Builders of walking robots, arms and exoskeletons need a ready-made powered joint: a flat single-axis servo actuator with its drive electronics inside. We supply it to them, and they bolt it between two links of their own machines. A leg must give way when it is pushed, so the unpowered joint must turn from its output side. After a power loss it must know its angle at once, without a homing move.

The fixed link has a 48 mm pilot bore, 2 mm deep, and eight M4 screws equally spaced on 88 mm. The moving link sits on a 35 mm round face, 1 mm proud of that pilot, with six M4 screws equally spaced on 30 mm. The robot's harness brings an XT30 power plug, a two-pin CAN plug and a three-pin serial plug, both of 1.25 mm pitch. All three enter from the side. Use is indoors, dry, at about 20 °C.

The maker is a precision machine shop for small lots. It can't nitride, and its thinnest electrical sheet is 0.35 mm.

| Target | Value |
|---|---|
| Diameter | 110 mm at most |
| Length along the axis | 45 mm at most |
| Mass | 650 g at most |
| Rated torque | 8 Nm at 120 rpm, bolted to a metal link |
| Peak torque | 20 Nm for 1 s |
| Speed without load, 24 V | 195 rpm |
| Payload | 4.1 kg on a level link, 198 mm from the axis |
| Supply | 24 to 48 V; 216 W at rated load |
| Play at the output | 0.3° at most |
| Angle after power loss | Unique over one output turn |
| Volume | 1,500 a year |
| Factory cost | €220 aim |

**Design reasoning**

**What the joint has to carry**

The payload asks 4.1 × 9.81 × 0.198 = 7.96 Nm, practically all of the rated torque. The 20 Nm peak sizes teeth, pins and keys. The rated torque sizes the winding, because it lasts.

**1. One gear stage of 6:1**

- Direct drive loses. The same motor would need six times the current and make 36 times the copper heat: 42 W becomes 1.5 kW.
- A single stage of 10:1 loses too. Inside the same 47.5 mm ring, its sun would have a pitch diameter of 47.5/9 = 5.3 mm, less than the 8 mm journals beside it.
- At 6:1 the motor gives 1.33 Nm rated and 3.33 Nm peak. One spur stage can also be driven from the output.

**2. The motor goes round the gearbox**

- Behind the gearbox, the motor would make the joint too long. Gearbox and winding overlap by 10.9 mm along the axis; end to end, 40 mm becomes about 51 mm, over the limit.
- An inner rotor loses torque. In the same 87 mm, a stator with 11.5 mm of iron and slots outside leaves a gap radius of 32 mm instead of 40 mm. Torque falls with the square, to 0.64.
- So the rotor is a cup outside the stator, and the carrier's rear bearing sits inside the stator's bore.

**3. Teeth that stand the peak**

Sun, planets and ring have 19, 38 and 95 teeth of module 0.5, with three planets.

- Tooth force: 3.33 Nm / 4.75 mm / 3 = 234 N a mesh.
- Sun root: 234/(7 × 0.5 × 0.31) = 216 MPa before stress concentration. Sun and planets are case-hardened 16MnCr5.
- The ring can't be nitrided here. It is 42CrMo4, heat-treated first and broached last, so no quench distorts it. Four keys of its own carry the torque, at 16.7 Nm/(27.7 × 4 × 1.4 × 4 mm³) = 27 MPa.
- Planet pins take 468 N each. With supports 12 mm apart, bending is 234 × (6 − 1.75)/6.28 = 158 MPa, which suits a 4 mm dowel pin: at 60 HRC it yields above 1,500 MPa.
- Each gear is thinned by 0.02 mm. Such close teeth need true centres, so the ring's pilot and the front cover's spigot are both 53.98 h6 in one 54 H7 bore.

**4. A carrier held at both ends**

A single output bearing would let the carrier tilt in the mesh. Two thin 35 × 44 × 5 ball bearings stand 15 mm apart, one on each side of the planets. Acting in the plane of the flange's face, the payload loads the front one with 40.2 × 19.5/15 = 52 N. A shim from a graded set preloads them by 0.02 mm.

The carrier is two 7075-T6 pieces, the output flange and a counter-carrier with three posts, joined by three M3 screws. The sun runs in two bearings inside it; a wave washer preloads them with 18 N.

**5. Winding and magnets**

- The stator is 80 mm across, with 36 slots and 42 poles, so cogging comes in 252 small steps a turn.
- Seventeen 0.35 mm sheets make the 6 mm stack.
- Each tooth has 18 turns of 0.56 mm wire, 0.38 Ω a phase. Rated torque takes 8.6 A: 1.5 × 8.6² × 0.38 = 42 W cold, and 64 W at 155 °C.
- At the 24 A peak the heat is 328 W cold and about 500 W at 155 °C. In 36 g of copper that is 24 to 36 K in 1 s.

**6. Fitting a rotor that pulls**

The magnets reach the stack 6.5 mm before the rotor is home. A slip-fit stub on the sun shaft therefore guides the hub from 7.9 mm before home. The last stretch is a press fit, 7.04 mm in 7 mm, with two flats.

**7. Angle without homing**

An encoder on the output would need its own board and a way past the rotor, which the cost aim speaks against. Instead, both encoder chips sit on the driver board. One reads the rotor. The other reads a wheel geared 25:30, which turns five times to the rotor's six. The pair of readings repeats only after six rotor turns, one output turn.

**8. Housing cut from solid stock**

Four dies at an assumed €15,000 each would add €40 a unit in the first year, and the seats would still need machining. So the front cover, stator housing, rear housing and driver cover are cut from 6061-T6 and anodised.

**9. Leads and electronics**

No cable crosses the turning joint. Three phase leads and two thermistor wires turn over under the front cover and pass the rotor in four 1.9 mm holes in the housing's wall. They end in two plugs on the board. The board's six transistors give their heat to the driver cover through a pad squeezed from 2.5 to 2.0 mm. The harness sockets face a flat of that cover.

**Making**

- Housing pieces: turned and milled; the driver cover is milled only.
- Flange and counter-carrier: turned and milled, each with its sun-bearing seat bored in one set-up with the pin holes.
- Sun and planets: turned, hobbed, case-hardened, ground.
- Ring gear: turned from heat-treated tube, keys milled, teeth broached.
- Driver board: etched, placed and reflowed; the power and motor sockets, whose legs pass through it, are soldered afterwards.
- Rotor disc: 7075-T6, turned, milled, hub broached. Yoke: turned mild steel, zinc-plated.
- Laminations: progressive die; 25,500 a year pay for it.
- Encoder pinion and wheel: stainless steel and brass, hobbed.
- Thrust washers: stamped bronze. Shims: laser-cut spring steel. Thermal pad: die-cut.
- Bought: bearings, needle cages, wave washers, pins, magnets, screws, winding wire, insulating powder, connectors, electronic components.

**Assembly and service**

1. Bond, coat and wind the stator. Bond it into the housing from behind and thread its leads.
2. From the front, bond in the rear carrier bearing and the ring gear.
3. Build the carrier with sun and planets, grease it and lower it into mesh.
4. Try the front cover on, gauge the end play, pick the shim and close.
5. Press the rotor on from behind, backing the shaft's front end.
6. Fit rear housing, encoder pinion and wheel.
7. Plug the leads into the upright board, fold it down and screw it on. Close the driver cover.

Four screws open the electronics. The gears sit behind pressed and bonded joints at both ends, so a worn gearbox means a new joint.

**Check against the brief**

| Target | Verdict |
|---|---|
| Diameter, length | Met as modelled: 96 of 110 and 40 of 45 mm; with guard and brake, to be worked out |
| Mass | Met as modelled: 555 of 650 g; with guard and brake, to be worked out |
| Link and harness interfaces | Met at nominal size. The boss is 47.98 h6, because a full 48 mm would have no play in the 48 mm bore; in an H7 bore it has 0.02 to 0.06 mm. Its height equals the bore's 2 mm depth, so it needs a minus tolerance for the faces to meet |
| 8 Nm at 120 rpm | To be tested. Estimate: it lasts only if the link sheds heat at 1.5 K/W or better; in free air the winding bears about 5 Nm. On 24 V the hot winding needs 14.8 + 8.6 = 23.4 V before inductance, which is to be worked out; if that lifts the sum past 24 V, the winding needs fewer turns. At 1 K/W from winding to housing, the housing reaches 155 − 64 = 91 °C, and in free air at 5 Nm, with 64 × (5/8)² = 25 W, even 155 − 25 = 130 °C. Both burn skin: it needs a ventilated guard of plastic that bears 130 °C, for which the diameter leaves 7 mm a side. The guard hinders the housing's own cooling, so the link may have to shed heat at (91 − 20)/64 = 1.1 K/W, and the rated torque must be tested with it on. The encoder chips bear only 125 °C, so 5 Nm in free air isn't shown: the board's temperature, with all losses counted, is to be worked out and that torque lowered to suit |
| 20 Nm for 1 s | To be tested: the torque at 24 A and the heating are calculated only, and the teeth's notch stress, flank pressure and uneven load sharing are still to be worked out. From 155 °C the winding would reach 155 + 36 = 191 °C, over its class 180, so the controller must allow the full peak only below 144 °C |
| 195 rpm | To be tested; the winding is calculated for just this speed |
| Payload | To be tested: it takes 7.96 of 8 Nm, so nothing is left for the link's own weight, and the heat limit above applies. It must be worked out for a held position too, where one phase can take two thirds of the copper heat. Question to the buyer: do the 4.1 kg include the link's share, or must the rated torque rise? |
| 24 to 48 V, 216 W | To be tested: 100 W out and 64 W in the hot winding leave 52 W for other losses |
| Play | 0.24° from nominal sizes, (0.04 + 0.02)/14.25; whether tolerances stay within the other 0.06° is to be worked out and tested |
| Turns unpowered | To be tested; a joint with the brake named below turns only under a push harder than the brake holds |
| Angle after power loss | Met by the 25:30 gearing; the readings themselves are to be tested |
| Dry indoor use | Met with shielded bearings and a 0.26 mm gap round the flange; no seal against water |
| 1,500 a year | Not shown: the machine hours are to be worked out for a small-lot shop |
| Cost | Not costed; housings cut from solid stock and both encoders on one board serve it, but the €220 must be checked before release |

Trade-offs I accept, except where I name a change:

- Both encoders sit on the motor's side, so they don't see the gear play.
- There is no brake, so nothing is built in to hold a load without power. Arms and exoskeletons would drop theirs, so their joints need a spring-applied brake on the rotor that holds the payload's 7.96/6 = 1.33 Nm plus the link's share, has enough over to stop a moving arm, and slips under a harder push, below the gears' 3.33 Nm peak; whether it fits the 5 mm and 95 g left, guard included, is to be worked out. The model below still lacks this brake and the guard, so two needs are missed: a hold without power, and a housing that is safe to touch. For the guard, it is to be worked out how the plugs, their latches and the CAN terminator's switch stay in reach at the back without baring hot metal, in the same 5 mm as the brake. Both hold up the release, and so does the test of the braking current named next.
- The robot's supply must take the braking energy; otherwise the controller shorts the motor's phases through the lower transistors at 52 V, because an open bridge would let go of a load being lowered. The current this drives, at full speed on 48 V up to 48/√3/0.38 = 73 A before inductance, is to be tested against the 24 A peak. Unless the inductance, to be calculated first, keeps it below that, a braking resistor must take the energy.
- The output's M4 threads leave only 0.49 mm to the flange's rim, and 0.29 mm at its chamfer, because the 30 mm circle and the 35 mm face are given. Whether this wall holds at 20 Nm is to be worked out; if not, question to the buyer: may the circle be smaller?

design.py (build123d, millimetres) builds the pieces and their assembly, and ends with product, the parts list, where each made piece names the folder of its shop programs. Its other words: bodies: what moves as one, the first standing still; joins: how the copies of a body hold; joints: a tree, each at 0 in the pose drawn; flexible: thin and springy; couples: gears, screws, belts and cables; cables: drawn only; order: each copy with the way it comes from, and how far; show: about six seconds of the product at work; stands: false if it is held, hung or bolted down; mounted: what a wall, door or bench holds; planet: wheels on a carrier; part_of: the larger machine; in_place: wound, tied or threaded where it sits; yearly: how many are made in a year; spec: the ratings, loads, sizes and flows of such a product; turn: leaves its place by turning; drives: what moves each axis; tools: tool points with their payload; tolerances: datums, sizes and fits that matter, by piece. Part 1 of 2:

FILE: design.py
"""Robot joint actuator, 96 x 40 mm: outer-rotor motor, 6:1 planetary stage, two encoders and driver."""

from math import acos, cos, degrees, hypot, pi, radians, sin, sqrt, tan

from build123d import *


# Housing pieces are drawn about the axis z, with z = 0 at the back; the sockets point to -y.
BODY_D, LENGTH = 96, 40
EDGE, LEAD_IN = 0.2, 0.4  # broken edges; chamfers of seats and spigots
SLIP, BOND, PRESS = 0.04, 0.06, 0.04  # on the shaft's diameter: spigots, glued seats, the press fit in the rotor's hub
JOURNAL_PRESS = 0.006  # only the two inner rings on the steel sun shaft are pressed, on k5 journals
RING_PLAY = 0.02  # rings in or on aluminium slide home, and are bonded with retaining compound for 200 C
FLOAT_PLAY = 0.01  # the rotor bearing's outer ring floats in a G6 bore
PIN_PRESS, RETAIN = 0.01, 0.03  # the planet pins' holes are reamed under size; play for retaining compound
PITCH = {2: 0.4, 2.5: 0.45, 3: 0.5, 4: 0.7}
CLEAR = {2: 2.2, 2.5: 2.7, 3: 3.2, 4: 4.3}
HEAD_LAND = 0.2  # rim of a DIN 7991 head, which is twice its thread across

# Levels from the back
Z_BOARD, Z_POST, Z_BACK, Z_FLOOR, Z_SEAM = 4.4, 6, 11.5, 13, 14.5
Z_TUBE, Z_CARRIER, Z_REAR_BEARING, Z_STACK, Z_GEARS, Z_RIM = 17, 17.3, 18, 19.5, 24, 26.6
Z_WEB, Z_FLANGE, Z_PLATE, Z_FACE, Z_BEARINGS, Z_BOSS = 31.5, 32, 35, 37, 38, 39

# Ball bearings: bore, outside, width, inner ring's land, outer ring's land
CENTRE_BEARING = (8, 19, 6, 10, 16.6)  # 698Z
CARRIER_BEARING = (35, 44, 5, 37.5, 41)  # 6707Z
ROTOR_BEARING = (8, 16, 5, 10, 14)  # 688Z
WHEEL_BEARING = (3, 7, 3, 4.2, 6)  # 683Z
SHIELD_NOTCHES, SHIELD_NOTCH_W = 12, 0.3
SHIELD_SINK = 0.3
Z_OUTPUT_BEARING = Z_BEARINGS - CARRIER_BEARING[2]
Z_CENTRE_BEARING, Z_ROTOR_BEARING = Z_BEARINGS - CENTRE_BEARING[2], Z_GEARS - ROTOR_BEARING[2]

# The shim is picked from 0.1 to 0.7, in steps of 0.02, to preload the two carrier bearings by 0.02; the nominal one is drawn
SHIM_BORE, SHIM_D, SHIM_T = 35.2, 38, 0.3
Z_SHIM = Z_OUTPUT_BEARING - SHIM_T

# A wave washer of 30 N/mm preloads the rotor's two bearings with 18 N, and with 8 N at the loosest stack;
# under an axial blow it lies flat before the rotor reaches the rear housing
WAVE_BORE, WAVE_D, WAVE_T, WAVES, WAVE_FREE, WAVE_FITTED, WAVE_LIP_BORE = 13, 15.7, 0.2, 3, 1, 0.4, 12.6
Z_WAVE = Z_ROTOR_BEARING - WAVE_FITTED

# Front face
BOSS_D, BOSS_BORE = 48 - RING_PLAY, 35.5  # the boss slides into the link's 48 H7 bore
MOUNT_PCD, MOUNT_COUNT, MOUNT_ANGLE, MOUNT_M = 88, 8, 11.25, 4
MOUNT_DEPTH = 5
RIM_PCD, RIM_M = 90, 2.5
RIM_ANGLE = MOUNT_ANGLE + 180 / MOUNT_COUNT
RIM_SCREW_L, RIM_DEPTH = 8, 6.8
SPIGOT_GAP = 0.1  # between the cover's spigot and the ring gear

# Output flange
OUTPUT_TURN = 39
PAYLOAD_KG, PAYLOAD_LEVER = 4.1, 198  # on a level link of this length it asks all of the rated torque
FLANGE_D, SHOULDER_D = CARRIER_BEARING[0] - RING_PLAY, CARRIER_BEARING[3]
OUTPUT_PCD, OUTPUT_COUNT, OUTPUT_ANGLE, OUTPUT_M = 30, 6, 30, 4
TIE_PCD, TIE_ANGLE, TIE_M = 27, 60, 3
POCKET_IN, POCKET_OUT, POCKET_NECK, POCKET_FLANK, POCKET_R, VENT_D = 9.5, 16.4, 4.8, 30, 2, 2
POCKET_DEPTH, OUTPUT_DEPTH, TIE_SCREW_L, TIE_DEPTH = 1, 5, 16, 9
SHAFT_D, SHAFT_HOLE_D, SHAFT_HOLE_MOUTH = CENTRE_BEARING[0] + JOURNAL_PRESS, 2.5, 3.1

# Planetary stage, 1 + 95 / 19 = 6 to 1
MODULE, PRESSURE_ANGLE, BACKLASH, ROOT_FROM = 0.5, 20, 0.02, 0.9
SUN_TEETH, PLANET_TEETH, RING_TEETH, PLANETS = 19, 38, 95, 3
RATIO = 1 + RING_TEETH / SUN_TEETH
ORBIT_R = MODULE * (SUN_TEETH + PLANET_TEETH) / 2
PLANET_W, CAGE_D, NEEDLE_PLAY, PIN_D, PIN_L = 7, 7, 0.02, 4, 16  # needle cage K4x7x7
# The cases leave a tough core in the tips of the teeth; under the needles the greatest shear lies 0.02 deep, a sixth of the ground case
SUN_CASE, PLANET_CASE = 0.1, 0.15
PLANET_BORE, PIN_HOLE = CAGE_D + NEEDLE_PLAY, PIN_D - PIN_PRESS
WASHER_D, WASHER_BORE, WASHER_T = 9, 4.1, 0.4
Z_PLANET = (Z_GEARS + Z_FLANGE - PLANET_W) / 2
Z_PIN = (Z_GEARS + Z_FLANGE - PIN_L) / 2
PIN_END_GAP = 0.6
RING_D = 54
REGISTER_D = RING_D - RING_PLAY  # the ring gear's pilot and the front cover's spigot centre the planets in the ring
KEYS, KEY_ANGLE, KEY_W, KEY_H, KEY_L, KEY_R = 4, RIM_ANGLE, 4, 1.4, 4, 1.1  # the ring gear's own keys bear 27 MPa at peak torque
Z_KEY = Z_FLANGE - KEY_L
Z_KEYWAY = Z_KEY - 0.3
POST_BORE, PLANET_ROOM_D = 17, 21  # counter-carrier

# Stator: 18 turns of 0.56 mm wire a tooth, 0.38 ohm a phase; at the output 195 rpm from 24 V, 8 Nm from 9 A, 20 Nm from 24 A
STATOR_D, STATOR_BORE, STATOR_FLAT, SHEET_T, SHEETS, STACK_H = 80, 57, 28, 0.35, 17, 6
SLOTS, TOOTH_W, SLOT_IN, SLOT_OUT, SLOT_MOUTH, SLOT_R = 36, 3.2, 30.5, 38.8, 1.8, 0.3
SHEET_PITCH = (STACK_H - SHEET_T) / (SHEETS - 1)  # a film of insulation and bond lies between the sheets
COAT_T, COAT_MASK = 0.2, 0.1  # epoxy in the slots and on both ends of the stack; bore, seat and air gap stay bare
COIL_IN, COIL_OUT, COIL_GAP = 30.8, 38.4, 0.05
LINKS_D, LINKS_BORE, Z_LINKS = 66, 62, 28.7  # bundle of the links between the coils
THERMISTOR, THERMISTOR_R, THERMISTOR_ANGLE, Z_THERMISTOR = (3, 1.4, 1.4), 35.5, 85, 26.1  # bedded between the end turns of two coils

# Rotor: 21 pole pairs
POLES, AIR_GAP, MAGNET_T, MAGNET_W, MAGNET_L, YOKE_T = 42, 0.4, 1.6, 5, 7, 1.5
MAGNET_BORE = STATOR_D + 2 * AIR_GAP
YOKE_BORE = MAGNET_BORE + 2 * MAGNET_T
ROTOR_D = YOKE_BORE + 2 * YOKE_T
Z_MAGNET = Z_STACK + (STACK_H - MAGNET_L) / 2
Z_HUB, Z_DISC, Z_LEDGE, Z_DISH, Z_YOKE = 13, 14.6, 16.2, 16.3, 17
HUB_D, HUB_BORE, HUB_FLAT, DISC_BACK_D, DISC_LEDGE_D = 14, 7, 2.75, 82, 84.8
NOSE_D, Z_HUB_END = ROTOR_BEARING[3], Z_ROTOR_BEARING  # the hub stops on the rotor bearing's inner ring
HUB_MOUTH, Z_JOURNAL = HUB_BORE + 2 * LEAD_IN, Z_HUB_END + EDGE
Z_COMB, MAGNET_SLOT_W = Z_MAGNET + 1, MAGNET_W + 0.1  # the comb that spaces the magnets
SPOKES, SPOKE_W, DISC_WINDOW, WINDOW_R = 6, 6, (14, 38), 3.5
# The shaft's stub is a slip fit in the hub: it centres and clocks the rotor 7.9 before home, and the magnets meet the stack 6.5 before
STUB_D, SHAFT_FLAT, Z_STUB, SHAFT_HOLE_DEPTH = HUB_BORE - SLIP, HUB_FLAT - RETAIN / 2, 10.3, 10

# Stator housing
TUBE_D, RIM_BORE, MOUTH_D, WALL_BORE = 60, 82, 87.6, 92.6
WEB_WINDOW, WEB_SPOKE_W = (31, 42.5), 7
SCALLOP_W, SCALLOP_ARC, Z_SCALLOP = 6, 33, 26
TUBE_GROOVE, Z_TUBE_GROOVE = (23.5, 26.8), 22.5
BACK_PCD, BACK_ANGLE, BACK_M, BACK_SCREW_L, BACK_DEPTH, Z_BACK_SCREW, BACK_NOTCH_W = 91.8, 22.5, 2, 5, 4.8, 13.5, 4.5
DOWEL_D, DOWEL_L, DOWEL_ANGLE, Z_DOWEL, DOWEL_SLIP_D = 2, 6, 270, 12.7, 2.05

# Rear housing and driver cover
BACK_BORE, BACK_SPIGOT_H, BACK_HOLE_D = 85, 1.2, 16  # the hole lifts over the encoder pinion
LUG_ANGLES, LUG_W, LUG_FROM = (30, 150, 210, 330), 6, 22
BOARD_PCD, BOARD_M, BOARD_SCREW_L, COVER_PCD, COVER_SCREW_L = 50, 2, 6, 62, 12
COVER_D, COVER_FLAT, COVER_WALL, COVER_FLOOR, COVER_R, COVER_BOSS_D = 70, 25, 1.5, 1.4, 4, 5.2
COVER_BORE = COVER_D - 2 * COVER_WALL
COVER_EDGE, COVER_FILLET, PILOT_PLAY, PORT_PLAY, PORT_R = 0.6, 2.2, 0.1, 0.3, 2.1
DUCT_W, DUCT_NECK_R, LIP_T = 26, 6, 1  # the cover runs out to the rim over the motor's plugs, and its lip shuts their notch

# Second encoder: its wheel turns five times to the rotor's six
PINION_TEETH, WHEEL_TEETH, ENCODER_BACKLASH = 25, 30, 0.05
WHEEL_X = MODULE * (PINION_TEETH + WHEEL_TEETH) / 2
Z_ENCODER, ENCODER_W, PINION_HUB_D, MAGNET_PLAY = 7.9, 2.2, 10, 0.1
PINION_MAGNET, WHEEL_MAGNET = (8, 2), (4, 1.5)  # the wheel's is small, so that it hardly disturbs the rotor's chip
WHEEL_SEAT, WHEEL_JOURNAL = WHEEL_BEARING[1] + RETAIN, WHEEL_BEARING[0] - RETAIN
WHEEL_BOSS_D, Z_WHEEL_SEAT, Z_WHEEL_BEARING, Z_WHEEL_BOSS = 10, 10.5, 10.6, 14.1

# Driver board
BOARD_D, BOARD_FLAT, BOARD_T, BOARD_R, TONGUE_W, TONGUE_REACH = 56, 23, Z_POST - Z_BOARD, 0.6, 18, 33
POWER_AT, PHASE_AT, NTC_AT, LAMP_AT, LAMP_D = (0, -11.7), (-0.5, 21.2), (2, 29.5), (19, -4), 2.5
SWITCH_AT, SWITCH_WINDOW = (0, -18.8), (6, 4.2)  # switch of the CAN terminator, set through the cover
# CAN and serial sockets stand on the back of two ears, with their mouths in the cover's flat and their latches outward
EAR_X, EAR_W, EAR_REACH = 12, 8.4, 26
GH_PITCH, GH_SIDES, GH_DEPTH, GH_H, GH_REACH = 1.25, 4.5, 4.05, 4.25, 2.45  # JST GH, side entry
CAN_AT, SERIAL_AT = [(side * EAR_X, GH_REACH - COVER_FLAT - 0.2) for side in (-1, 1)]
BAY_END = CAN_AT[1] - GH_REACH + GH_DEPTH + 1
SHL_BODY, SHL_REACH, SHL_PITCH, SHL_GRIP = (4.8, 4.3, 1.9), 3, 1, 1.5  # JST SHL, side entry
# Amass sockets: body, reach from the legs to the mouth, poles, pitch, and span of the two ears
XT30, MR30 = ((9.9, 9, 5), 13.1, 2, 5, 11), ((11.5, 9, 5.2), 13.2, 3, 3.5, 13)
AMASS_WALL, AMASS_HOLLOW, AMASS_PIN_D, AMASS_HOLE, AMASS_EAR_Y, AMASS_EAR_HOLE = 0.6, 6, 2, 1.9, 10, 1
PLUG_GRIP, PLUG_CUP, PLUG_PLAY = 4, 2.5, 0.1
FET_BODY, FET_PITCH, FET_Y, FETS = (5, 6, 1), 5.9, 15, 6
FET_AT = [((k - (FETS - 1) / 2) * FET_PITCH, FET_Y) for k in range(FETS)]
SENSOR_BODY, SENSOR_AT = (3, 3, 0.9), [(0, 0), (WHEEL_X, 0)]
PAD_SIZE, PAD_R = (36, 8, 2.5), 1.5  # the transistors squeeze it by a fifth

# Motor leads pass the rotor inside the housing's wall: a hole for each phase and one for the thermistor's pair
LEAD_ANGLE, LEAD_R, LEAD_PITCH, LEAD_HOLE = 90, 45.9, 2.8, 1.9
LEAD_XS = [PHASE_AT[0] + k * LEAD_PITCH for k in (-1, 0, 1, 2)]
LEAD_MIDDLE = (LEAD_XS[0] + LEAD_XS[-1]) / 2
PHASE_D, PHASE_BEND, PHASE_SKEW, SENSOR_D, SENSOR_BEND = 1.6, 5, 2, 0.6, 2.5
LEAD_POCKET_W, LEAD_POCKET_FROM, LEAD_POCKET_R, Z_LEAD_POCKET = 11.4, 38, 1.6, 28  # where they turn, under the front cover
LEAD_NOTCH_W, LEAD_NOTCH_FROM = 13, 44  # in the rear housing's rim

ON_BASE, FROM_FOOT = (Align.CENTER, Align.CENTER, Align.MIN), (Align.CENTER, Align.MIN)


def polar(radius, angle):
    return radius * cos(radians(angle)), radius * sin(radians(angle))


def spaced(count, start=0):
    return [start + k * 360 / count for k in range(count)]


def bolt_circle(circle, count, start=0):
    return [polar(circle / 2, a) for a in spaced(count, start)]


def chamfered(corners):
    """Points of an outline; a third number chamfers that corner."""
    points = []
    for k, (u, v, *size) in enumerate(corners):
        if not size:
            points.append((u, v))
            continue
        for a, b, *_ in (corners[k - 1], corners[(k + 1) % len(corners)]):
            share = size[0] / hypot(a - u, b - v)
            points.append((u + (a - u) * share, v + (b - v) * share))
    return points


def half_section(*corners):
    """Sketch of a turned shape from its corners (diameter, z, chamfer)."""
    with BuildSketch(Plane.XZ) as sketch:
        with BuildLine():
            Polyline(chamfered([(d / 2, *rest) for d, *rest in corners]), close=True)
        make_face()
    return sketch.sketch


def tube_section(bore, outside, low, high, edge=EDGE):
    return half_section((bore, low, edge), (outside, low, edge), (outside, high, edge), (bore, high, edge))


def seat_of(bearing, play=RING_PLAY):
    """Bore that takes the outer ring, and the bore of the shoulder behind it."""
    return bearing[1] + play, bearing[4]


def drill_point(d):
    return d / 2 / tan(radians(59))


def core_depth(size, depth):
    """Depth of the full core hole under a blind thread."""
    return round(depth + 1.6 * PITCH[size], 1)


def blind_thread(size, depth, mouth):
    """What drill, countersink and tap take out below z = 0."""
    core, deep = size - PITCH[size], core_depth(size, depth)
    rim = [(mouth, 0), (size, (size - mouth) / 2)] if mouth > size else [(size, 0)]
    with BuildPart() as hole:
        revolve(half_section((0, 0), *rim, (size, -depth), (core, -depth), (core, -deep), (0, -deep - drill_point(core))), Axis.Z)
    return hole.part


def sink_d(size):
    """Countersink that lays a DIN 7991 head flush."""
    return 2 * (size + HEAD_LAND)


def flank(teeth, radius, thinner):
    """Angle from the middle of a tooth to its involute flank at that radius."""
    pitch_r, alpha = MODULE * teeth / 2, radians(PRESSURE_ANGLE)
    beta = acos(min(1, pitch_r * cos(alpha) / radius))
    return degrees((pi * MODULE / 2 - thinner) / (2 * pitch_r) + tan(alpha) - alpha - tan(beta) + beta)


def tip_d(teeth):
    return MODULE * (teeth + 2)


def gear_outline(teeth, thinner, above=1, below=1.25):
    """Spur gear with a tooth on +x; above and below the pitch circle in modules. The root is round within the tip clearance."""
    pitch_r = MODULE * teeth / 2
    root, tip = pitch_r - below * MODULE, pitch_r + above * MODULE
    foot = pitch_r - (ROOT_FROM if below > 1 else below) * MODULE
    rise = [(r, flank(teeth, r, thinner)) for r in (foot, pitch_r, tip)]
    step = 360 / teeth
    edges = []
    for middle in spaced(teeth):
        up, down = ([polar(r, middle + side * a) for r, a in rise] for side in (-1, 1))
        gap = down[0], polar(root, middle + step / 2), polar(foot, middle + step - rise[0][1])
        edges += [Edge.make_three_point_arc(*arc) for arc in (up, (up[2], polar(tip, middle), down[2]), down, gap)]
    return Face(Wire(edges))


def ring_teeth_outline():
    return gear_outline(RING_TEETH, -BACKLASH, above=1.25, below=1)


def window_outline(radii, count, spoke):
    """One of the windows between spokes, about +x."""
    inner, outer = radii
    apex = spoke / 2 / sin(pi / count)
    far = polar(2 * outer, 180 / count)
    with BuildSketch() as sketch:
        Polygon((apex, 0), (apex + far[0], -far[1]), (apex + far[0], far[1]), align=None)
        Circle(outer, mode=Mode.INTERSECT)
        Circle(inner, mode=Mode.SUBTRACT)
        fillet(sketch.vertices(), WINDOW_R)
    return sketch.sketch


def pocket_outline():
    flare = (POCKET_OUT - POCKET_IN) * tan(radians(POCKET_FLANK)) + POCKET_NECK / 2
    with BuildSketch() as sketch:
        Polygon((POCKET_IN, -POCKET_NECK / 2), (POCKET_OUT, -flare), (POCKET_OUT + 1, 0), (POCKET_OUT, flare), (POCKET_IN, POCKET_NECK / 2), align=None)
        Circle(POCKET_OUT, mode=Mode.INTERSECT)
        fillet([v for v in sketch.vertices() if abs(v.Y) > 1], POCKET_R)
    return sketch.sketch


def flatted_circle(d, flat):
    """Circle with a flat on -y, so far from the middle."""
    with BuildSketch() as sketch:
        Circle(d / 2)
        with Locations((0, -flat - d / 2)):
            Rectangle(d, d, mode=Mode.SUBTRACT)
    return sketch.sketch


def hub_outline():
    """Bore of the rotor disc and of the encoder pinion, with two driving flats."""
    with BuildSketch() as sketch:
        Circle(HUB_BORE / 2)
        Rectangle(HUB_D, 2 * HUB_FLAT, mode=Mode.INTERSECT)
    return sketch.sketch


def keyed_outline(play=0):
    """The ring gear's seat with its keyways; less the play, the ring with its keys."""
    with BuildSketch() as sketch:
        Circle((RING_D - play) / 2)
        with PolarLocations(RING_D / 2 + KEY_H - KEY_R, KEYS, KEY_ANGLE):
            SlotOverall(KEY_W - play, 2 * KEY_R - play, rotation=90)
        roots = [v for v in sketch.vertices() if abs(hypot(v.X, v.Y) - (RING_D - play) / 2) < 1e-4 and abs(v.Y) > 1]
        fillet(roots, KEY_R + play / 2)
    return sketch.sketch


def lead_holes():
    return [(x, sqrt(LEAD_R ** 2 - x ** 2)) for x in LEAD_XS]


def lead_pocket_outline():
    with BuildSketch() as sketch:
        with Locations((LEAD_MIDDLE, LEAD_POCKET_FROM)):
            Rectangle(LEAD_POCKET_W, BODY_D, align=FROM_FOOT)
        Circle(BODY_D / 2 - LIP_T, mode=Mode.INTERSECT)
        fillet(sketch.vertices(), LEAD_POCKET_R)
    return sketch.sketch


def lead_notch_outline():
    with BuildSketch() as sketch:
        with Locations((LEAD_MIDDLE, LEAD_NOTCH_FROM)):
            RectangleRounded(LEAD_NOTCH_W, 4 * PORT_R, PORT_R, align=FROM_FOOT)
    return sketch.sketch


def lip_outline():
    with BuildSketch() as sketch:
        with Locations((LEAD_MIDDLE, LEAD_NOTCH_FROM)):
            Rectangle(LEAD_NOTCH_W - 2 * PORT_PLAY, BODY_D, align=FROM_FOOT)
        Circle(BODY_D / 2, mode=Mode.INTERSECT)
        Circle(BODY_D / 2 - LIP_T, mode=Mode.SUBTRACT)
    return sketch.sketch


def scallop_angles():
    """Between the back screws; the wall stays whole for the leads and the dowel."""
    return [a for a in spaced(MOUNT_COUNT, BACK_ANGLE - 180 / MOUNT_COUNT) if a not in (LEAD_ANGLE, DOWEL_ANGLE)]


def pedestal_outline(x):
    """It backs an ear of the board, and fills the cover's bay above it."""
    with BuildSketch() as sketch:
        with Locations((x, -EAR_REACH)):
            RectangleRounded(EAR_W, EAR_REACH - BOARD_FLAT, BOARD_R, align=FROM_FOOT)
    return sketch.sketch


def bay_outline(x):
    """Opening of a signal socket, through the cover's wall and back."""
    with BuildSketch() as sketch:
        with Locations((x, BAY_END)):
            RectangleRounded(EAR_W + 2 * PORT_PLAY, COVER_FLAT + BAY_END + 2 * PORT_R, PORT_R, align=(Align.CENTER, Align.MAX))
    return sketch.sketch


def board_outline():
    with BuildSketch() as sketch:
        add(flatted_circle(BOARD_D, BOARD_FLAT))
        with Locations([(x, -EAR_REACH) for x, _ in (CAN_AT, SERIAL_AT)]):
            Rectangle(EAR_W, EAR_REACH / 2, align=FROM_FOOT)
        Rectangle(TONGUE_W, TONGUE_REACH, align=FROM_FOOT)
        fillet([v for v in sketch.vertices() if abs(v.Y) > 1], BOARD_R)
    return sketch.sketch


def lug_outline():
    """One lug of the rear housing, along +x; its end is the driver cover's pilot."""
    with BuildSketch() as sketch:
        with Locations((LUG_FROM + COVER_D / 4, 0)):
            SlotOverall(COVER_D / 2, LUG_W)
        Circle((COVER_BORE - PILOT_PLAY) / 2, mode=Mode.INTERSECT)
    return sketch.sketch


def cover_outline(inset=0):
    with BuildSketch() as sketch:
        Rectangle(DUCT_W - 2 * inset, BODY_D, align=FROM_FOOT)
        Circle(BODY_D / 2 - inset, mode=Mode.INTERSECT)
        add(flatted_circle(COVER_D - 2 * inset, COVER_FLAT - inset))
        fillet(sketch.vertices().group_by(Axis.Y)[-2], DUCT_NECK_R + inset)
        for end in (0, -1):
            fillet(sketch.vertices().group_by(Axis.Y)[end], COVER_R + COVER_WALL - inset)
    return sketch.sketch


def cover_boss_outline():
    """A screw boss of the driver cover about +x, blended into the wall."""
    middle, wall = Vector(COVER_PCD / 2, 0), COVER_BORE / 2
    ring, reach = wall - COVER_FILLET, COVER_BOSS_D / 2 + COVER_FILLET
    angle = degrees(acos((ring ** 2 + middle.X ** 2 - reach ** 2) / (2 * ring * middle.X)))
    with BuildSketch() as sketch:
        for side in (-1, 1):
            Polygon(middle, polar(ring, side * angle), polar(wall + COVER_WALL / 2, side * angle), (wall + COVER_WALL / 2, 0), align=None)
        with Locations(middle):
            Circle(COVER_BOSS_D / 2)
        with Locations([polar(ring, side * angle) for side in (-1, 1)]):
            Circle(COVER_FILLET, mode=Mode.SUBTRACT)
    return sketch.sketch


def cover_floor_outline():
    """The cover's room between its four screw bosses."""
    with BuildSketch() as sketch:
        add(cover_outline(COVER_WALL))
        with Locations([Rot(0, 0, a) for a in LUG_ANGLES]):
            add(cover_boss_outline(), mode=Mode.SUBTRACT)
    return sketch.sketch


def gh_width(pins):
    return GH_SIDES + (pins - 1) * GH_PITCH


def power_port_width():
    return XT30[0][0] + 2 * PORT_PLAY


def slot_corners():
    """One stator slot about +x, from its floor out through its mouth: x, y and corner radius."""
    half = pi / SLOTS
    side = [(r, r * tan(half) - TOOTH_W / 2 / cos(half), SLOT_R) for r in (SLOT_IN, SLOT_OUT)]
    side += [(SLOT_OUT + 2 * SLOT_R, SLOT_MOUTH / 2, 0), (STATOR_D / 2 + 1, SLOT_MOUTH / 2, 0)]
    return [(x, -y, r) for x, y, r in side] + side[::-1]


def slot_outline(lining=0):
    with BuildSketch() as sketch:
        Polygon([(x, y) for x, y, _ in slot_corners()], align=None)
        fillet(sketch.vertices().filter_by_position(Axis.X, SLOT_IN, SLOT_OUT), SLOT_R)
        if lining:
            offset(amount=-lining)
    return sketch.sketch


def lamination_outline():
    with BuildSketch() as sketch:
        Circle(STATOR_D / 2)
        add(flatted_circle(STATOR_BORE, STATOR_FLAT), mode=Mode.SUBTRACT)
        with PolarLocations(0, SLOTS, 180 / SLOTS):
            add(slot_outline(), mode=Mode.SUBTRACT)
    return sketch.sketch


def make_front_cover():
    seat, land = seat_of(CARRIER_BEARING)
    nose, relief = Z_FLANGE + SPIGOT_GAP, Z_BEARINGS + EDGE
    with BuildPart() as cover:
        revolve(half_section(
            (BOSS_BORE, relief), (BOSS_BORE, Z_BOSS, EDGE), (BOSS_D, Z_BOSS, EDGE), (BOSS_D, Z_FACE), (BODY_D, Z_FACE, EDGE / 2),
            (BODY_D, Z_PLATE, EDGE), (REGISTER_D, Z_PLATE), (REGISTER_D, nose, LEAD_IN), (seat, nose, LEAD_IN),
            (seat, Z_BEARINGS), (land, Z_BEARINGS), (land, relief)), Axis.Z)
        with Locations((0, 0, Z_FACE)):
            with PolarLocations(MOUNT_PCD / 2, MOUNT_COUNT, MOUNT_ANGLE):
                Hole(CLEAR[MOUNT_M] / 2)
            with PolarLocations(RIM_PCD / 2, MOUNT_COUNT, RIM_ANGLE):
                CounterSinkHole(CLEAR[RIM_M] / 2, sink_d(RIM_M) / 2, counter_sink_angle=90)
    return cover.part


def make_stator_housing():
    seat, land = seat_of(CARRIER_BEARING)
    tube, z_stop = STATOR_BORE - BOND, Z_STACK + STACK_H
    with BuildPart() as housing:
        revolve(half_section(
            (BODY_D, Z_SEAM, EDGE), (BODY_D, Z_PLATE, EDGE), (RING_D, Z_PLATE), (RING_D, Z_GEARS), (seat, Z_GEARS, LEAD_IN),
            (seat, Z_REAR_BEARING), (land, Z_REAR_BEARING), (land, Z_TUBE), (tube, Z_TUBE, LEAD_IN), (tube, z_stop), (TUBE_D, z_stop),
            (TUBE_D, Z_WEB), (RIM_BORE, Z_WEB), (RIM_BORE, Z_RIM), (MOUTH_D, Z_RIM), (MOUTH_D, Z_SEAM, LEAD_IN)), Axis.Z)
        # Keyways of the ring gear; the lead-in runs round them
        extrude(Pos(0, 0, Z_KEYWAY) * keyed_outline(), Z_PLATE - Z_KEYWAY, dir=(0, 0, 1), mode=Mode.SUBTRACT)
        chamfer(housing.faces().sort_by(Axis.Z)[-1].inner_wires()[0].edges(), LEAD_IN)
        # Flat that clocks the stator, and the groove that lightens the tube
        with Locations((0, BOND / 2 - STATOR_FLAT - 1, Z_TUBE)):
            Box(STATOR_FLAT, 2, z_stop - Z_TUBE, align=ON_BASE, mode=Mode.SUBTRACT)
        with BuildSketch(Plane.XY.offset(Z_TUBE)):
            Circle(TUBE_GROOVE[1])
            Circle(TUBE_GROOVE[0], mode=Mode.SUBTRACT)
        extrude(amount=Z_TUBE_GROOVE - Z_TUBE, mode=Mode.SUBTRACT)
        with BuildSketch(Plane.XY.offset(Z_RIM)):
            with PolarLocations(0, MOUNT_COUNT, RIM_ANGLE):
                add(window_outline(WEB_WINDOW, MOUNT_COUNT, WEB_SPOKE_W))
        extrude(amount=Z_PLATE - Z_RIM, mode=Mode.SUBTRACT)
        with BuildSketch(Plane.XY.offset(Z_SEAM)):
            for angle in scallop_angles():
                with BuildLine(mode=Mode.PRIVATE):
                    middle = CenterArc((0, 0), (WALL_BORE - SCALLOP_W) / 2, angle - SCALLOP_ARC / 2, SCALLOP_ARC)
                SlotArc(middle, SCALLOP_W)
        extrude(amount=Z_SCALLOP - Z_SEAM, mode=Mode.SUBTRACT)
        # Way of the motor leads
        extrude(Pos(0, 0, Z_LEAD_POCKET) * lead_pocket_outline(), Z_PLATE - Z_LEAD_POCKET, dir=(0, 0, 1), mode=Mode.SUBTRACT)
        with Locations([Pos(*xy, Z_SEAM) * Rot(180, 0, 0) for xy in lead_holes()]):
            CounterSinkHole(LEAD_HOLE / 2, LEAD_HOLE / 2 + EDGE, Z_LEAD_POCKET - Z_SEAM, 90)
        with Locations((0, 0, Z_PLATE)):
            with PolarLocations(MOUNT_PCD / 2, MOUNT_COUNT, MOUNT_ANGLE):
                add(blind_thread(MOUNT_M, MOUNT_DEPTH, MOUNT_M + EDGE), mode=Mode.SUBTRACT)
            with PolarLocations(RIM_PCD / 2, MOUNT_COUNT, RIM_ANGLE):
                add(blind_thread(RIM_M, RIM_DEPTH, RIM_M + EDGE), mode=Mode.SUBTRACT)
        with Locations((0, 0, Z_SEAM)):
            with PolarLocations(BACK_PCD / 2, MOUNT_COUNT, BACK_ANGLE):
                add(blind_thread(BACK_M, BACK_DEPTH, BACK_M + EDGE), rotation=(180, 0, 0), mode=Mode.SUBTRACT)
            with Locations(polar(BACK_PCD / 2, DOWEL_ANGLE)):
                Hole(DOWEL_D / 2, Z_DOWEL + DOWEL_L - Z_SEAM + PIN_END_GAP)
    return housing.part


def make_rear_housing():
    seat, land, width = WHEEL_SEAT, WHEEL_BEARING[4], WHEEL_BEARING[2]
    spigot, top = MOUTH_D - SLIP, Z_SEAM + BACK_SPIGOT_H
    with BuildPart() as housing:
        revolve(half_section(
            (BACK_HOLE_D, Z_BACK), (BODY_D, Z_BACK, LEAD_IN), (BODY_D, Z_SEAM, EDGE), (spigot, Z_SEAM), (spigot, top, LEAD_IN),
            (BACK_BORE, top), (BACK_BORE, Z_FLOOR), (BACK_HOLE_D, Z_FLOOR)), Axis.Z)
        with BuildSketch(Plane.XY.offset(Z_POST)):
            with Locations([Rot(0, 0, a) for a in LUG_ANGLES]):
                add(lug_outline())
            for x, _ in (CAN_AT, SERIAL_AT):
                add(pedestal_outline(x))
        extrude(amount=Z_BACK - Z_POST)
        # Seat of the encoder wheel's bearing
        with Locations((WHEEL_X, 0, Z_WHEEL_SEAT)):
            Cylinder(WHEEL_BOSS_D / 2, Z_WHEEL_BOSS - Z_WHEEL_SEAT, align=ON_BASE)
            Cylinder(land / 2, Z_WHEEL_BOSS - Z_WHEEL_SEAT, align=ON_BASE, mode=Mode.SUBTRACT)
            Cylinder(seat / 2, Z_WHEEL_BEARING + width - Z_WHEEL_SEAT, align=ON_BASE, mode=Mode.SUBTRACT)
            Cone(seat / 2 + LEAD_IN, seat / 2, LEAD_IN, align=ON_BASE, mode=Mode.SUBTRACT)
        # The motor leads come through a notch in the rim, so the floor lies between them and the rotor
        extrude(Pos(0, 0, Z_BACK) * lead_notch_outline(), Z_SEAM - Z_BACK, dir=(0, 0, 1), mode=Mode.SUBTRACT)
        with BuildSketch(Plane.XY.offset(Z_BACK)):
            with PolarLocations((BACK_PCD + BACK_NOTCH_W) / 2, MOUNT_COUNT, BACK_ANGLE):
                SlotCenterToCenter(BACK_NOTCH_W, BACK_NOTCH_W)
        extrude(amount=Z_BACK_SCREW - Z_BACK, mode=Mode.SUBTRACT)
        with PolarLocations(BACK_PCD / 2, MOUNT_COUNT, BACK_ANGLE):
            Hole(CLEAR[BACK_M] / 2, LENGTH)
        with Locations((*polar(BACK_PCD / 2, DOWEL_ANGLE), Z_SEAM)):
            Hole(DOWEL_SLIP_D / 2, Z_SEAM - Z_DOWEL + EDGE)
        for circle, size in ((BOARD_PCD, BOARD_M), (COVER_PCD, RIM_M)):
            with Locations([polar(circle / 2, a) for a in LUG_ANGLES]):
                Hole(size / 2, LENGTH)
    return housing.part


def make_driver_cover():
    with BuildPart() as cover:
        extrude(cover_outline(), Z_BACK, dir=(0, 0, 1))
        chamfer(cover.faces().sort_by(Axis.Z)[0].edges(), COVER_EDGE)
        extrude(Pos(0, 0, Z_POST) * cover_outline(COVER_WALL), Z_BACK, dir=(0, 0, 1), mode=Mode.SUBTRACT)
        extrude(Pos(0, 0, COVER_FLOOR) * cover_floor_outline(), Z_BACK, dir=(0, 0, 1), mode=Mode.SUBTRACT)
        extrude(Pos(0, 0, Z_BACK) * lip_outline(), Z_SEAM - EDGE - Z_BACK, dir=(0, 0, 1))
        with Locations((POWER_AT[0], -COVER_FLAT, Z_POST - PORT_PLAY)):
            Box(power_port_width(), 4 * COVER_WALL, Z_BACK, align=ON_BASE, mode=Mode.SUBTRACT)
        with BuildSketch():
            for x, _ in (CAN_AT, SERIAL_AT):
                add(bay_outline(x))
            with Locations(SWITCH_AT):
                SlotOverall(*SWITCH_WINDOW)
        extrude(amount=Z_BACK, mode=Mode.SUBTRACT)
        with Locations([Pos(polar(COVER_PCD / 2, a)) * Rot(180, 0, 0) for a in LUG_ANGLES]):
            CounterSinkHole(CLEAR[RIM_M] / 2, sink_d(RIM_M) / 2, Z_POST, 90)
        with Locations(LAMP_AT):
            Hole(LAMP_D / 2, Z_POST)
    return cover.part


def make_output_flange():
    seat, lip = seat_of(CENTRE_BEARING)
    shoulder = Z_SHIM
    with BuildPart() as flange:
        revolve(half_section(
            (lip, LENGTH, EDGE / 2), (FLANGE_D, LENGTH, EDGE), (FLANGE_D, shoulder), (SHOULDER_D, shoulder), (SHOULDER_D, Z_FLANGE, EDGE),
            (seat, Z_FLANGE, LEAD_IN), (seat, Z_BEARINGS), (lip, Z_BEARINGS)), Axis.Z)
        with BuildSketch(Plane.XY.offset(LENGTH)):
            with PolarLocations(0, PLANETS):
                add(pocket_outline())
        extrude(amount=-POCKET_DEPTH, mode=Mode.SUBTRACT)
        chamfer(flange.edges(Select.LAST).group_by(Axis.Z)[-1], EDGE)
        with Locations((0, 0, LENGTH)):
            with PolarLocations(OUTPUT_PCD / 2, OUTPUT_COUNT, OUTPUT_ANGLE):
                add(blind_thread(OUTPUT_M, OUTPUT_DEPTH, OUTPUT_M), mode=Mode.SUBTRACT)
            with PolarLocations(TIE_PCD / 2, PLANETS, TIE_ANGLE):
                CounterSinkHole(CLEAR[TIE_M] / 2, sink_d(TIE_M) / 2, counter_sink_angle=90)
        with Locations(Pos(0, 0, Z_FLANGE) * Rot(180, 0, 0)):
            with PolarLocations(ORBIT_R, PLANETS):
                CounterSinkHole(PIN_HOLE / 2, PIN_D / 2 + LEAD_IN, Z_PIN + PIN_L + PIN_END_GAP - Z_FLANGE, 90)
                Hole(VENT_D / 2)
    return flange.part


def make_counter_carrier():
    seat, lip = seat_of(ROTOR_BEARING, FLOAT_PLAY)[0], WAVE_LIP_BORE
    shoulder = Z_REAR_BEARING + CARRIER_BEARING[2]
    with BuildPart() as carrier:
        revolve(half_section(
            (lip, Z_CARRIER, EDGE), (FLANGE_D, Z_CARRIER, LEAD_IN), (FLANGE_D, shoulder), (SHOULDER_D, shoulder), (SHOULDER_D, Z_FLANGE, EDGE),
            (POST_BORE, Z_FLANGE, EDGE), (POST_BORE, Z_GEARS + (POST_BORE - seat) / 4), (seat, Z_GEARS - (POST_BORE - seat) / 4),
            (seat, Z_WAVE), (lip, Z_WAVE)), Axis.Z)
        # Room for the planets leaves three posts
        with Locations((0, 0, Z_GEARS)):
            with PolarLocations(ORBIT_R, PLANETS):
                Cylinder(PLANET_ROOM_D / 2, LENGTH, align=ON_BASE, mode=Mode.SUBTRACT)
                CounterSinkHole(PIN_HOLE / 2, PIN_D / 2 + LEAD_IN, Z_GEARS - Z_PIN, 90)
                Hole(VENT_D / 2)
        with Locations((0, 0, Z_FLANGE)):
            with PolarLocations(TIE_PCD / 2, PLANETS, TIE_ANGLE):
                add(blind_thread(TIE_M, TIE_DEPTH, TIE_M + EDGE), mode=Mode.SUBTRACT)
    return carrier.part


def make_sun_shaft():
    seat = HUB_BORE + PRESS
    with BuildPart() as shaft:
        revolve(half_section(
            (0, Z_STUB), (STUB_D, Z_STUB, LEAD_IN), (STUB_D, Z_HUB), (seat, Z_HUB + LEAD_IN), (seat, Z_JOURNAL), (SHAFT_D, Z_JOURNAL, EDGE),
            (SHAFT_D, Z_BEARINGS, EDGE), (0, Z_BEARINGS)), Axis.Z)
        extrude(Pos(0, 0, Z_GEARS) * gear_outline(SUN_TEETH, BACKLASH), Z_FLANGE - Z_GEARS, dir=(0, 0, 1))
        with Locations((0, 0, Z_BEARINGS)):
            CounterSinkHole(SHAFT_HOLE_D / 2, SHAFT_HOLE_MOUTH / 2, SHAFT_HOLE_DEPTH, 90)
        # Two flats drive the rotor disc and the encoder pinion
        with Locations([(0, side * (SHAFT_FLAT + 1), Z_STUB) for side in (-1, 1)]):
            Box(SHAFT_D, 2, Z_JOURNAL - Z_STUB, align=ON_BASE, mode=Mode.SUBTRACT)
    return shaft.part


def make_planet():
    with BuildPart() as planet:
        extrude(gear_outline(PLANET_TEETH, BACKLASH), PLANET_W, dir=(0, 0, 1))
        Hole(PLANET_BORE / 2)
        chamfer(planet.edges().filter_by(lambda e: abs(e.length - pi * PLANET_BORE) < 0.01), EDGE)
    return planet.part


def make_ring_gear():
    """A slip fit, bonded; its keys take the torque."""
    width, pilot = Z_FLANGE - Z_GEARS, Z_KEY - Z_GEARS
    with BuildPart() as ring:
        revolve(half_section((0, 0), (REGISTER_D, 0, LEAD_IN), (REGISTER_D, pilot), (0, pilot)), Axis.Z)
        extrude(Pos(0, 0, pilot) * keyed_outline(BOND), KEY_L, dir=(0, 0, 1))
        extrude(ring_teeth_outline(), width, dir=(0, 0, 1), mode=Mode.SUBTRACT)
    return ring.part


def make_flat_ring(bore, outside, thickness):
    with BuildPart() as ring:
        with BuildSketch():
            Circle(outside / 2)
            Circle(bore / 2, mode=Mode.SUBTRACT)
        extrude(amount=thickness)
    return ring.part


def make_thrust_washer():
    return make_flat_ring(WASHER_BORE, WASHER_D, WASHER_T)


def make_bearing_shim():
    return make_flat_ring(SHIM_BORE, SHIM_D, SHIM_T)


def make_lamination():
    with BuildPart() as sheet:
        extrude(lamination_outline(), SHEET_T, dir=(0, 0, 1))
    return sheet.part


def make_stator_insulation():
    """Epoxy powder, fused on the bonded stack before it is wound; z = 0 is the back of the stack."""
    with BuildPart() as coat:
        with BuildSketch(Plane.XY.offset(-COAT_T)):
            Circle(STATOR_D / 2 - COAT_MASK)
            Circle(TUBE_D / 2 + COAT_MASK, mode=Mode.SUBTRACT)
            with PolarLocations(0, SLOTS, 180 / SLOTS):
                add(slot_outline(COAT_T), mode=Mode.SUBTRACT)
        extrude(amount=STACK_H + 2 * COAT_T)
        extrude(lamination_outline(), STACK_H, dir=(0, 0, 1), mode=Mode.SUBTRACT)
    return coat.part


def make_winding():
    """Thirty-six tooth coils and their links, in star; z = 0 is the back of the stack."""
    width, height = TOOTH_W + 2 * COAT_T, STACK_H + 2 * COAT_T
    with BuildPart() as coil:
        for radius in (COIL_IN, COIL_OUT):
            build = radius * tan(pi / SLOTS) - width / 2 - COIL_GAP
            with BuildSketch(Plane.YZ.offset(radius)):
                RectangleRounded(width + 2 * build, height + 2 * build, build + EDGE)
        loft(ruled=True)
        Box(STATOR_D, width, height, mode=Mode.SUBTRACT)
    with BuildPart() as winding:
        revolve(tube_section(LINKS_BORE, LINKS_D, STACK_H + COAT_T + 0.5, Z_LINKS - Z_STACK), Axis.Z)
        with Locations((0, 0, STACK_H / 2)), PolarLocations(0, SLOTS):
            add(coil.part)
        with Locations((0, 0, Z_THERMISTOR - Z_STACK)), PolarLocations(THERMISTOR_R, 1, THERMISTOR_ANGLE):
            Box(*THERMISTOR, align=ON_BASE, mode=Mode.SUBTRACT)
    return winding.part


def make_rotor_disc():
    spigot = YOKE_BORE - BOND
    with BuildPart() as disc:
        revolve(half_section(
            (0, Z_HUB), (HUB_D, Z_HUB, EDGE), (HUB_D, Z_DISC), (DISC_BACK_D, Z_DISC), (DISC_LEDGE_D, Z_LEDGE), (ROTOR_D, Z_LEDGE, EDGE),
            (ROTOR_D, Z_YOKE), (spigot, Z_YOKE), (spigot, Z_COMB, LEAD_IN), (MAGNET_BORE, Z_COMB), (MAGNET_BORE, Z_DISH),
            (NOSE_D, Z_DISH), (NOSE_D, Z_HUB_END), (HUB_MOUTH, Z_HUB_END), (0, Z_HUB_END - HUB_MOUTH / 2)), Axis.Z)
        with BuildSketch():
            add(hub_outline())
            with PolarLocations(0, SPOKES):
                add(window_outline(DISC_WINDOW, SPOKES, SPOKE_W))
        extrude(amount=Z_MAGNET, mode=Mode.SUBTRACT)
        with BuildSketch(Plane.XY.offset(Z_MAGNET)):
            with PolarLocations((MAGNET_BORE + YOKE_BORE) / 4, POLES):
                Rectangle(2 * MAGNET_T, MAGNET_SLOT_W)
        extrude(amount=Z_COMB - Z_MAGNET, mode=Mode.SUBTRACT)
    return disc.part


def yoke_length():
    return Z_MAGNET + MAGNET_L - Z_YOKE


def make_rotor_yoke():
    with BuildPart() as yoke:
        revolve(tube_section(YOKE_BORE, ROTOR_D, 0, yoke_length(), 1.5 * EDGE), Axis.Z)
    return yoke.part


def make_rotor_magnet():
    with BuildPart() as magnet:
        with BuildSketch():
            Circle(YOKE_BORE / 2)
            Circle(MAGNET_BORE / 2, mode=Mode.SUBTRACT)
            Rectangle(YOKE_BORE, MAGNET_W, align=(Align.MIN, Align.CENTER), mode=Mode.INTERSECT)
        extrude(amount=MAGNET_L)
    return magnet.part


def magnet_seat(magnet):
    d, depth = magnet
    return d + MAGNET_PLAY, depth


def make_encoder_pinion():
    """Non-magnetic, as is its wheel."""
    length, (seat, depth) = Z_HUB - Z_ENCODER, magnet_seat(PINION_MAGNET)
    with BuildPart() as pinion:
        extrude(gear_outline(PINION_TEETH, ENCODER_BACKLASH), ENCODER_W, dir=(0, 0, 1))
        Cylinder(PINION_HUB_D / 2, length, align=ON_BASE)
        revolve(half_section((0, 0), (seat + 2 * EDGE, 0), (seat, EDGE), (seat, depth), (0, depth)), Axis.Z, mode=Mode.SUBTRACT)
        revolve(half_section((0, length), (HUB_MOUTH, length), (0, length - HUB_MOUTH / 2)), Axis.Z, mode=Mode.SUBTRACT)
        extrude(hub_outline(), length, dir=(0, 0, 1), mode=Mode.SUBTRACT)
    return pinion.part


def make_encoder_wheel():
    """One piece with its journal."""
    (seat, depth), (width, land), shoulder = magnet_seat(WHEEL_MAGNET), WHEEL_BEARING[2:4], Z_WHEEL_BEARING - Z_ENCODER
    with BuildPart() as wheel:
        extrude(gear_outline(WHEEL_TEETH, ENCODER_BACKLASH), ENCODER_W, dir=(0, 0, 1))
        revolve(half_section(
            (0, 0), (land, 0), (land, shoulder), (WHEEL_JOURNAL, shoulder), (WHEEL_JOURNAL, shoulder + width, 1.5 * EDGE), (0, shoulder + width)), Axis.Z)
        revolve(half_section((0, 0), (seat + 2 * EDGE, 0), (seat, EDGE), (seat, depth), (0, depth)), Axis.Z, mode=Mode.SUBTRACT)
    return wheel.part


def amass_pins(kind):
    _, _, poles, pitch, _ = kind
    return [((k - (poles - 1) / 2) * pitch, 0) for k in range(poles)]


def amass_ears(kind):
    return [(side * kind[4] / 2, -AMASS_EAR_Y) for side in (-1, 1)]


def board_screw_places():
    return [polar(BOARD_PCD / 2, a) for a in LUG_ANGLES]


def make_driver_board():
    with BuildPart() as board:
        with BuildSketch():
            add(board_outline())
            with Locations(board_screw_places()):
                Circle(CLEAR[BOARD_M] / 2, mode=Mode.SUBTRACT)
            for kind, place in ((XT30, Pos(POWER_AT)), (MR30, Pos(PHASE_AT) * Rot(0, 0, 180))):
                for legs, d in ((amass_pins(kind), AMASS_HOLE), (amass_ears(kind), AMASS_EAR_HOLE)):
                    with Locations(place), Locations(legs):
                        Circle(d / 2, mode=Mode.SUBTRACT)
        extrude(amount=BOARD_T)
    return board.part


def make_thermal_pad():
    """Ceramic-filled silicone, 3 W/mK, tacky on one side."""
    with BuildPart() as pad:
        with BuildSketch():
            RectangleRounded(*PAD_SIZE[:2], PAD_R)
        extrude(amount=PAD_SIZE[2])
    return pad.part


# Bought parts

def make_inner_ring(bearing):
    bore, _, width, land, _ = bearing
    with BuildPart() as ring:
        revolve(half_section((bore, 0, EDGE), (land, 0), (land, width), (bore, width, EDGE)), Axis.Z)
    return ring.part


def make_outer_ring(bearing, notches=0):
    """With its balls and both shields, whose notched rims are rolled into a groove."""
    _, outside, width, inner, land = bearing
    step = (land - inner) / 10
    shield = [(inner + 0.06, 3 * SHIELD_SINK), (inner + step, 3 * SHIELD_SINK), (inner + step, SHIELD_SINK), (land - 3.3 * step, SHIELD_SINK),
              (land - 2.2 * step, 2.5 * SHIELD_SINK), (land - step, 2.5 * SHIELD_SINK), (land - step, SHIELD_SINK / 2), (land, SHIELD_SINK / 2),
              (land, 0), (outside, 0, EDGE)]
    with BuildPart() as ring:
        revolve(half_section(*shield, *[(d, width - z, *edge) for d, z, *edge in shield[::-1]]), Axis.Z)
        if notches:
            with Locations([(0, 0, z) for z in (0, width)]), PolarLocations(land / 2 - 0.4 * step, notches):
                Box(0.6 * step, SHIELD_NOTCH_W, 4 * SHIELD_SINK, mode=Mode.SUBTRACT)
    return ring.part


def make_wave_washer():
    """As fitted; free, it stands WAVE_FREE high."""
    rise = (WAVE_FITTED - WAVE_T) / 2
    rims = [Edge.make_spline([(*polar(d / 2, a), rise * (1 + cos(radians(WAVES * a)))) for a in spaced(12 * WAVES)], periodic=True)
            for d in (WAVE_BORE, WAVE_D)]
    with BuildPart() as washer:
        add(Solid.extrude(Face.make_surface_from_curves(*rims), (0, 0, WAVE_T)))
    return washer.part


def make_pin(d, length):
    with BuildPart() as pin:
        Cylinder(d / 2, length, align=ON_BASE)
        chamfer(pin.edges().filter_by(GeomType.CIRCLE), min(d, length) / 10)
    return pin.part


def make_needle_cage():
    return make_flat_ring(PIN_D, CAGE_D, PLANET_W)


def make_countersunk_screw(size, length, key):
    """DIN 7991."""
    with BuildPart() as screw:
        revolve(half_section((0, 0), (2 * size, 0), (2 * size, -HEAD_LAND), (size, -HEAD_LAND - size / 2), (size, -length, size / 10), (0, -length)), Axis.Z)
        with BuildSketch():
            RegularPolygon(key / 2, 6, major_radius=False)
        extrude(amount=-0.4 * size, mode=Mode.SUBTRACT)
        revolve(half_section((0, 0), (0.9 * key, 0), (0.9 * key, -0.4 * size), (0, -0.4 * size - drill_point(0.9 * key))), Axis.Z, mode=Mode.SUBTRACT)
    return screw.part

def make_cap_screw(size, length, head, key):
    """ISO 4762."""
    with BuildPart() as screw:
        revolve(half_section((0, size), (head, size, size / 12), (head, 0), (size, 0), (size, -length, size / 10), (0, -length)), Axis.Z)
        with BuildSketch(Plane.XY.offset(size)):
            RegularPolygon(key / 2, 6, major_radius=False)
        extrude(amount=-0.55 * size, mode=Mode.SUBTRACT)
    return screw.part


def make_chip(sizes):
    with BuildPart() as chip:
        Box(*sizes, align=ON_BASE)
    return chip.part


def amass_mouth(kind):
    (_, _, height), reach = kind[:2]
    return Plane.XZ.offset(reach).shift_origin((0, -reach, height / 2))


def amass_section(kind, inset=0):
    """Two bevelled corners key the plug."""
    width, _, height = kind[0]
    with BuildSketch() as sketch:
        Rectangle(width - 2 * inset, height - 2 * inset)
        chamfer(sketch.vertices().group_by(Axis.X)[0], 2 * AMASS_WALL - inset / 2)
    return sketch.sketch


def make_amass_socket(kind):
    """XT30PW-M or MR30PW-M; the origin lies between its legs on the board, the mouth is toward -y."""
    (width, depth, height), reach = kind[:2]
    mouth, tail = amass_mouth(kind), BOARD_T + 1
    with BuildPart() as socket:
        extrude(mouth * amass_section(kind), depth, dir=(0, 1, 0))
        extrude(mouth * amass_section(kind, AMASS_WALL), AMASS_HOLLOW, dir=(0, 1, 0), mode=Mode.SUBTRACT)
        with BuildSketch(mouth.offset(-1)):
            with Locations(amass_pins(kind)):
                Circle(AMASS_PIN_D / 2)
        extrude(amount=-reach)
        with Locations([(side * (width / 2 + 0.4), -AMASS_EAR_Y, 0) for side in (-1, 1)]):
            Box(1.6, 2, height / 2, align=ON_BASE)
        for places, d in ((amass_pins(kind), AMASS_HOLE - 0.3), (amass_ears(kind), AMASS_EAR_HOLE - 0.2)):
            with Locations((0, 0, -tail)), Locations(places):
                Cylinder(d / 2, tail + height / 2, align=ON_BASE)
    return socket.part


def make_motor_plug():
    """MR30-FB, where it sits in its socket."""
    mouth = amass_mouth(MR30)
    with BuildPart() as plug:
        extrude(mouth * amass_section(MR30, AMASS_WALL + PLUG_PLAY), AMASS_HOLLOW - PLUG_PLAY, dir=(0, 1, 0))
        extrude(mouth * amass_section(MR30), PLUG_GRIP, dir=(0, -1, 0))
        with BuildSketch(mouth) as contacts:
            with Locations(amass_pins(MR30)):
                Circle(AMASS_PIN_D / 2)
        extrude(amount=PLUG_GRIP + PLUG_CUP)
        extrude(contacts.sketch, -AMASS_HOLLOW, mode=Mode.SUBTRACT)
    return plug.part


def shl_mouth():
    return Plane.XZ.offset(SHL_REACH).shift_origin((0, -SHL_REACH, SHL_BODY[2] / 2))


def shl_hollow():
    """A rib on one side keys the plug."""
    width, _, height = SHL_BODY
    with BuildSketch() as sketch:
        Rectangle(width - 1.6, height - 0.7)
        with Locations((0, height / 2 - 0.35)):
            Rectangle(SHL_PITCH, 0.3)
    return sketch.sketch


def make_thermistor_socket():
    """JST SHL, side entry; the mouth is toward -y."""
    width, depth, height = SHL_BODY
    with BuildPart() as socket:
        with BuildSketch(shl_mouth()):
            Rectangle(width, height)
        extrude(amount=-depth)
        extrude(shl_mouth() * shl_hollow(), depth - 1, dir=(0, 1, 0), mode=Mode.SUBTRACT)
    return socket.part


def make_thermistor_plug():
    """Where it sits in its socket."""
    width, depth, height = SHL_BODY
    with BuildPart() as plug:
        with BuildSketch(shl_mouth()):
            Rectangle(width, height - 2 * PLUG_PLAY)
        extrude(amount=SHL_GRIP)
        extrude(shl_mouth() * shl_hollow(), depth - 1, dir=(0, 1, 0))
    return plug.part


def make_signal_socket(pins):
    """JST GH, side entry; the mouth is toward -y, and the latch of its plug lies on top."""
    mouth = Plane.XZ.offset(GH_REACH).shift_origin((0, -GH_REACH, GH_H / 2))
    with BuildPart() as socket:
        with BuildSketch(mouth):
            Rectangle(gh_width(pins), GH_H)
        extrude(amount=-GH_DEPTH)
        with BuildSketch(mouth):
            Rectangle(gh_width(pins) - 1.6, GH_H - 1.6)
            with Locations((0, GH_H / 2 - 0.7)):
                Rectangle(pins * GH_PITCH - 0.6, 0.6)
            with GridLocations(GH_PITCH, 0, pins, 1):
                Rectangle(0.2, 0.6, mode=Mode.SUBTRACT)
        extrude(amount=1 - GH_DEPTH, mode=Mode.SUBTRACT)
    return socket.part


# In the product the axis lies level and the flange looks toward -y
UPRIGHT = Pos(0, 0, BODY_D / 2) * Rot(90, 0, 0)
FRONT, BACK, UP = [0, -1, 0], [0, 1, 0], [0, 0, 1]


def at(z, xy=(0, 0), turn=0, flip=False):
    return UPRIGHT * Pos(*xy, z) * Rot(0, 0, turn) * Rot(180 * flip, 0, 0)


def round_about(z, circle, count, start, flip=False):
    return [at(z, polar(circle / 2, a), a, flip) for a in spaced(count, start)]


def point(x, y, z):
    return [round(x, 3), round(-z, 3), round(y + BODY_D / 2, 3)]


PLANET_ANGLES = spaced(PLANETS, OUTPUT_TURN)
PLANET_AT = [polar(ORBIT_R, a) for a in PLANET_ANGLES]
THERMISTOR_AT = polar(THERMISTOR_R, THERMISTOR_ANGLE)
SUN_TURN = RATIO * OUTPUT_TURN + 180 / SUN_TEETH
WHEEL_TURN = (180 - SUN_TURN * PINION_TEETH) / WHEEL_TEETH

if __name__ == "__main__":
    lamination, magnet, planet, washer = make_lamination(), make_rotor_magnet(), make_planet(), make_thrust_washer()
    cage, pin, dowel = make_needle_cage(), make_pin(PIN_D, PIN_L), make_pin(DOWEL_D, DOWEL_L)
    carrier_inner, carrier_outer = make_inner_ring(CARRIER_BEARING), make_outer_ring(CARRIER_BEARING)
    rim_screw, tie_screw = make_countersunk_screw(RIM_M, RIM_SCREW_L, 1.5), make_countersunk_screw(TIE_M, TIE_SCREW_L, 2)
    cover_screw = make_countersunk_screw(RIM_M, COVER_SCREW_L, 1.5)
    back_screw, board_screw = make_cap_screw(BACK_M, BACK_SCREW_L, 3.8, 1.5), make_cap_screw(BOARD_M, BOARD_SCREW_L, 3.8, 1.5)
    fet, sensor = make_chip(FET_BODY), make_chip(SENSOR_BODY)
    assembly = Compound(children=[
        at(0) * make_stator_housing(),  # Stator housing-1
        at(0) * make_front_cover(),  # Front cover-1
        at(0) * make_rear_housing(),  # Rear housing-1
        at(0) * make_driver_cover(),  # Driver cover-1
        *[place * rim_screw for place in round_about(Z_FACE, RIM_PCD, MOUNT_COUNT, RIM_ANGLE)],  # Rim screw
        *[place * back_screw for place in round_about(Z_BACK_SCREW, BACK_PCD, MOUNT_COUNT, BACK_ANGLE, True)],  # Back screw
        *[at(0, polar(COVER_PCD / 2, a), flip=True) * cover_screw for a in LUG_ANGLES],  # Cover screw
        at(Z_GEARS) * make_ring_gear(),  # Ring gear-1
        at(Z_DOWEL, polar(BACK_PCD / 2, DOWEL_ANGLE)) * dowel,  # Dowel-1
        at(Z_SHIM) * make_bearing_shim(),  # Bearing shim-1
        *[at(z) * carrier_outer for z in (Z_OUTPUT_BEARING, Z_REAR_BEARING)],  # Carrier bearing outer ring
        *[at(z) * carrier_inner for z in (Z_OUTPUT_BEARING, Z_REAR_BEARING)],  # Carrier bearing inner ring
        at(0, turn=OUTPUT_TURN) * make_output_flange(),  # Output flange-1
        at(0, turn=OUTPUT_TURN) * make_counter_carrier(),  # Counter carrier-1
        *[place * tie_screw for place in round_about(LENGTH, TIE_PCD, PLANETS, OUTPUT_TURN + TIE_ANGLE)],  # Flange screw
        *[at(Z_PIN, xy) * pin for xy in PLANET_AT],  # Planet pin
        *[at(z, xy) * washer for z in (Z_GEARS, Z_FLANGE - WASHER_T) for xy in PLANET_AT],  # Thrust washer
        *[at(Z_PLANET, xy) * cage for xy in PLANET_AT],  # Needle cage
        *[at(Z_PLANET, xy, a * (1 - RING_TEETH / PLANET_TEETH)) * planet for xy, a in zip(PLANET_AT, PLANET_ANGLES)],  # Planet
        at(0, turn=SUN_TURN) * make_sun_shaft(),  # Sun shaft-1
        at(Z_CENTRE_BEARING) * make_outer_ring(CENTRE_BEARING, SHIELD_NOTCHES),  # Centre bearing outer ring-1
        at(Z_CENTRE_BEARING) * make_inner_ring(CENTRE_BEARING),  # Centre bearing inner ring-1
        at(Z_ROTOR_BEARING) * make_outer_ring(ROTOR_BEARING),  # Rotor bearing outer ring-1
        at(Z_ROTOR_BEARING) * make_inner_ring(ROTOR_BEARING),  # Rotor bearing inner ring-1
        at(Z_WAVE) * make_wave_washer(),  # Wave washer-1
        *[at(Z_STACK + k * SHEET_PITCH) * lamination for k in range(SHEETS)],  # Stator lamination
        at(Z_STACK) * make_stator_insulation(),  # Stator insulation-1
        at(Z_STACK) * make_winding(),  # Stator winding-1
        at(Z_THERMISTOR, THERMISTOR_AT, THERMISTOR_ANGLE) * make_chip(THERMISTOR),  # Thermistor-1
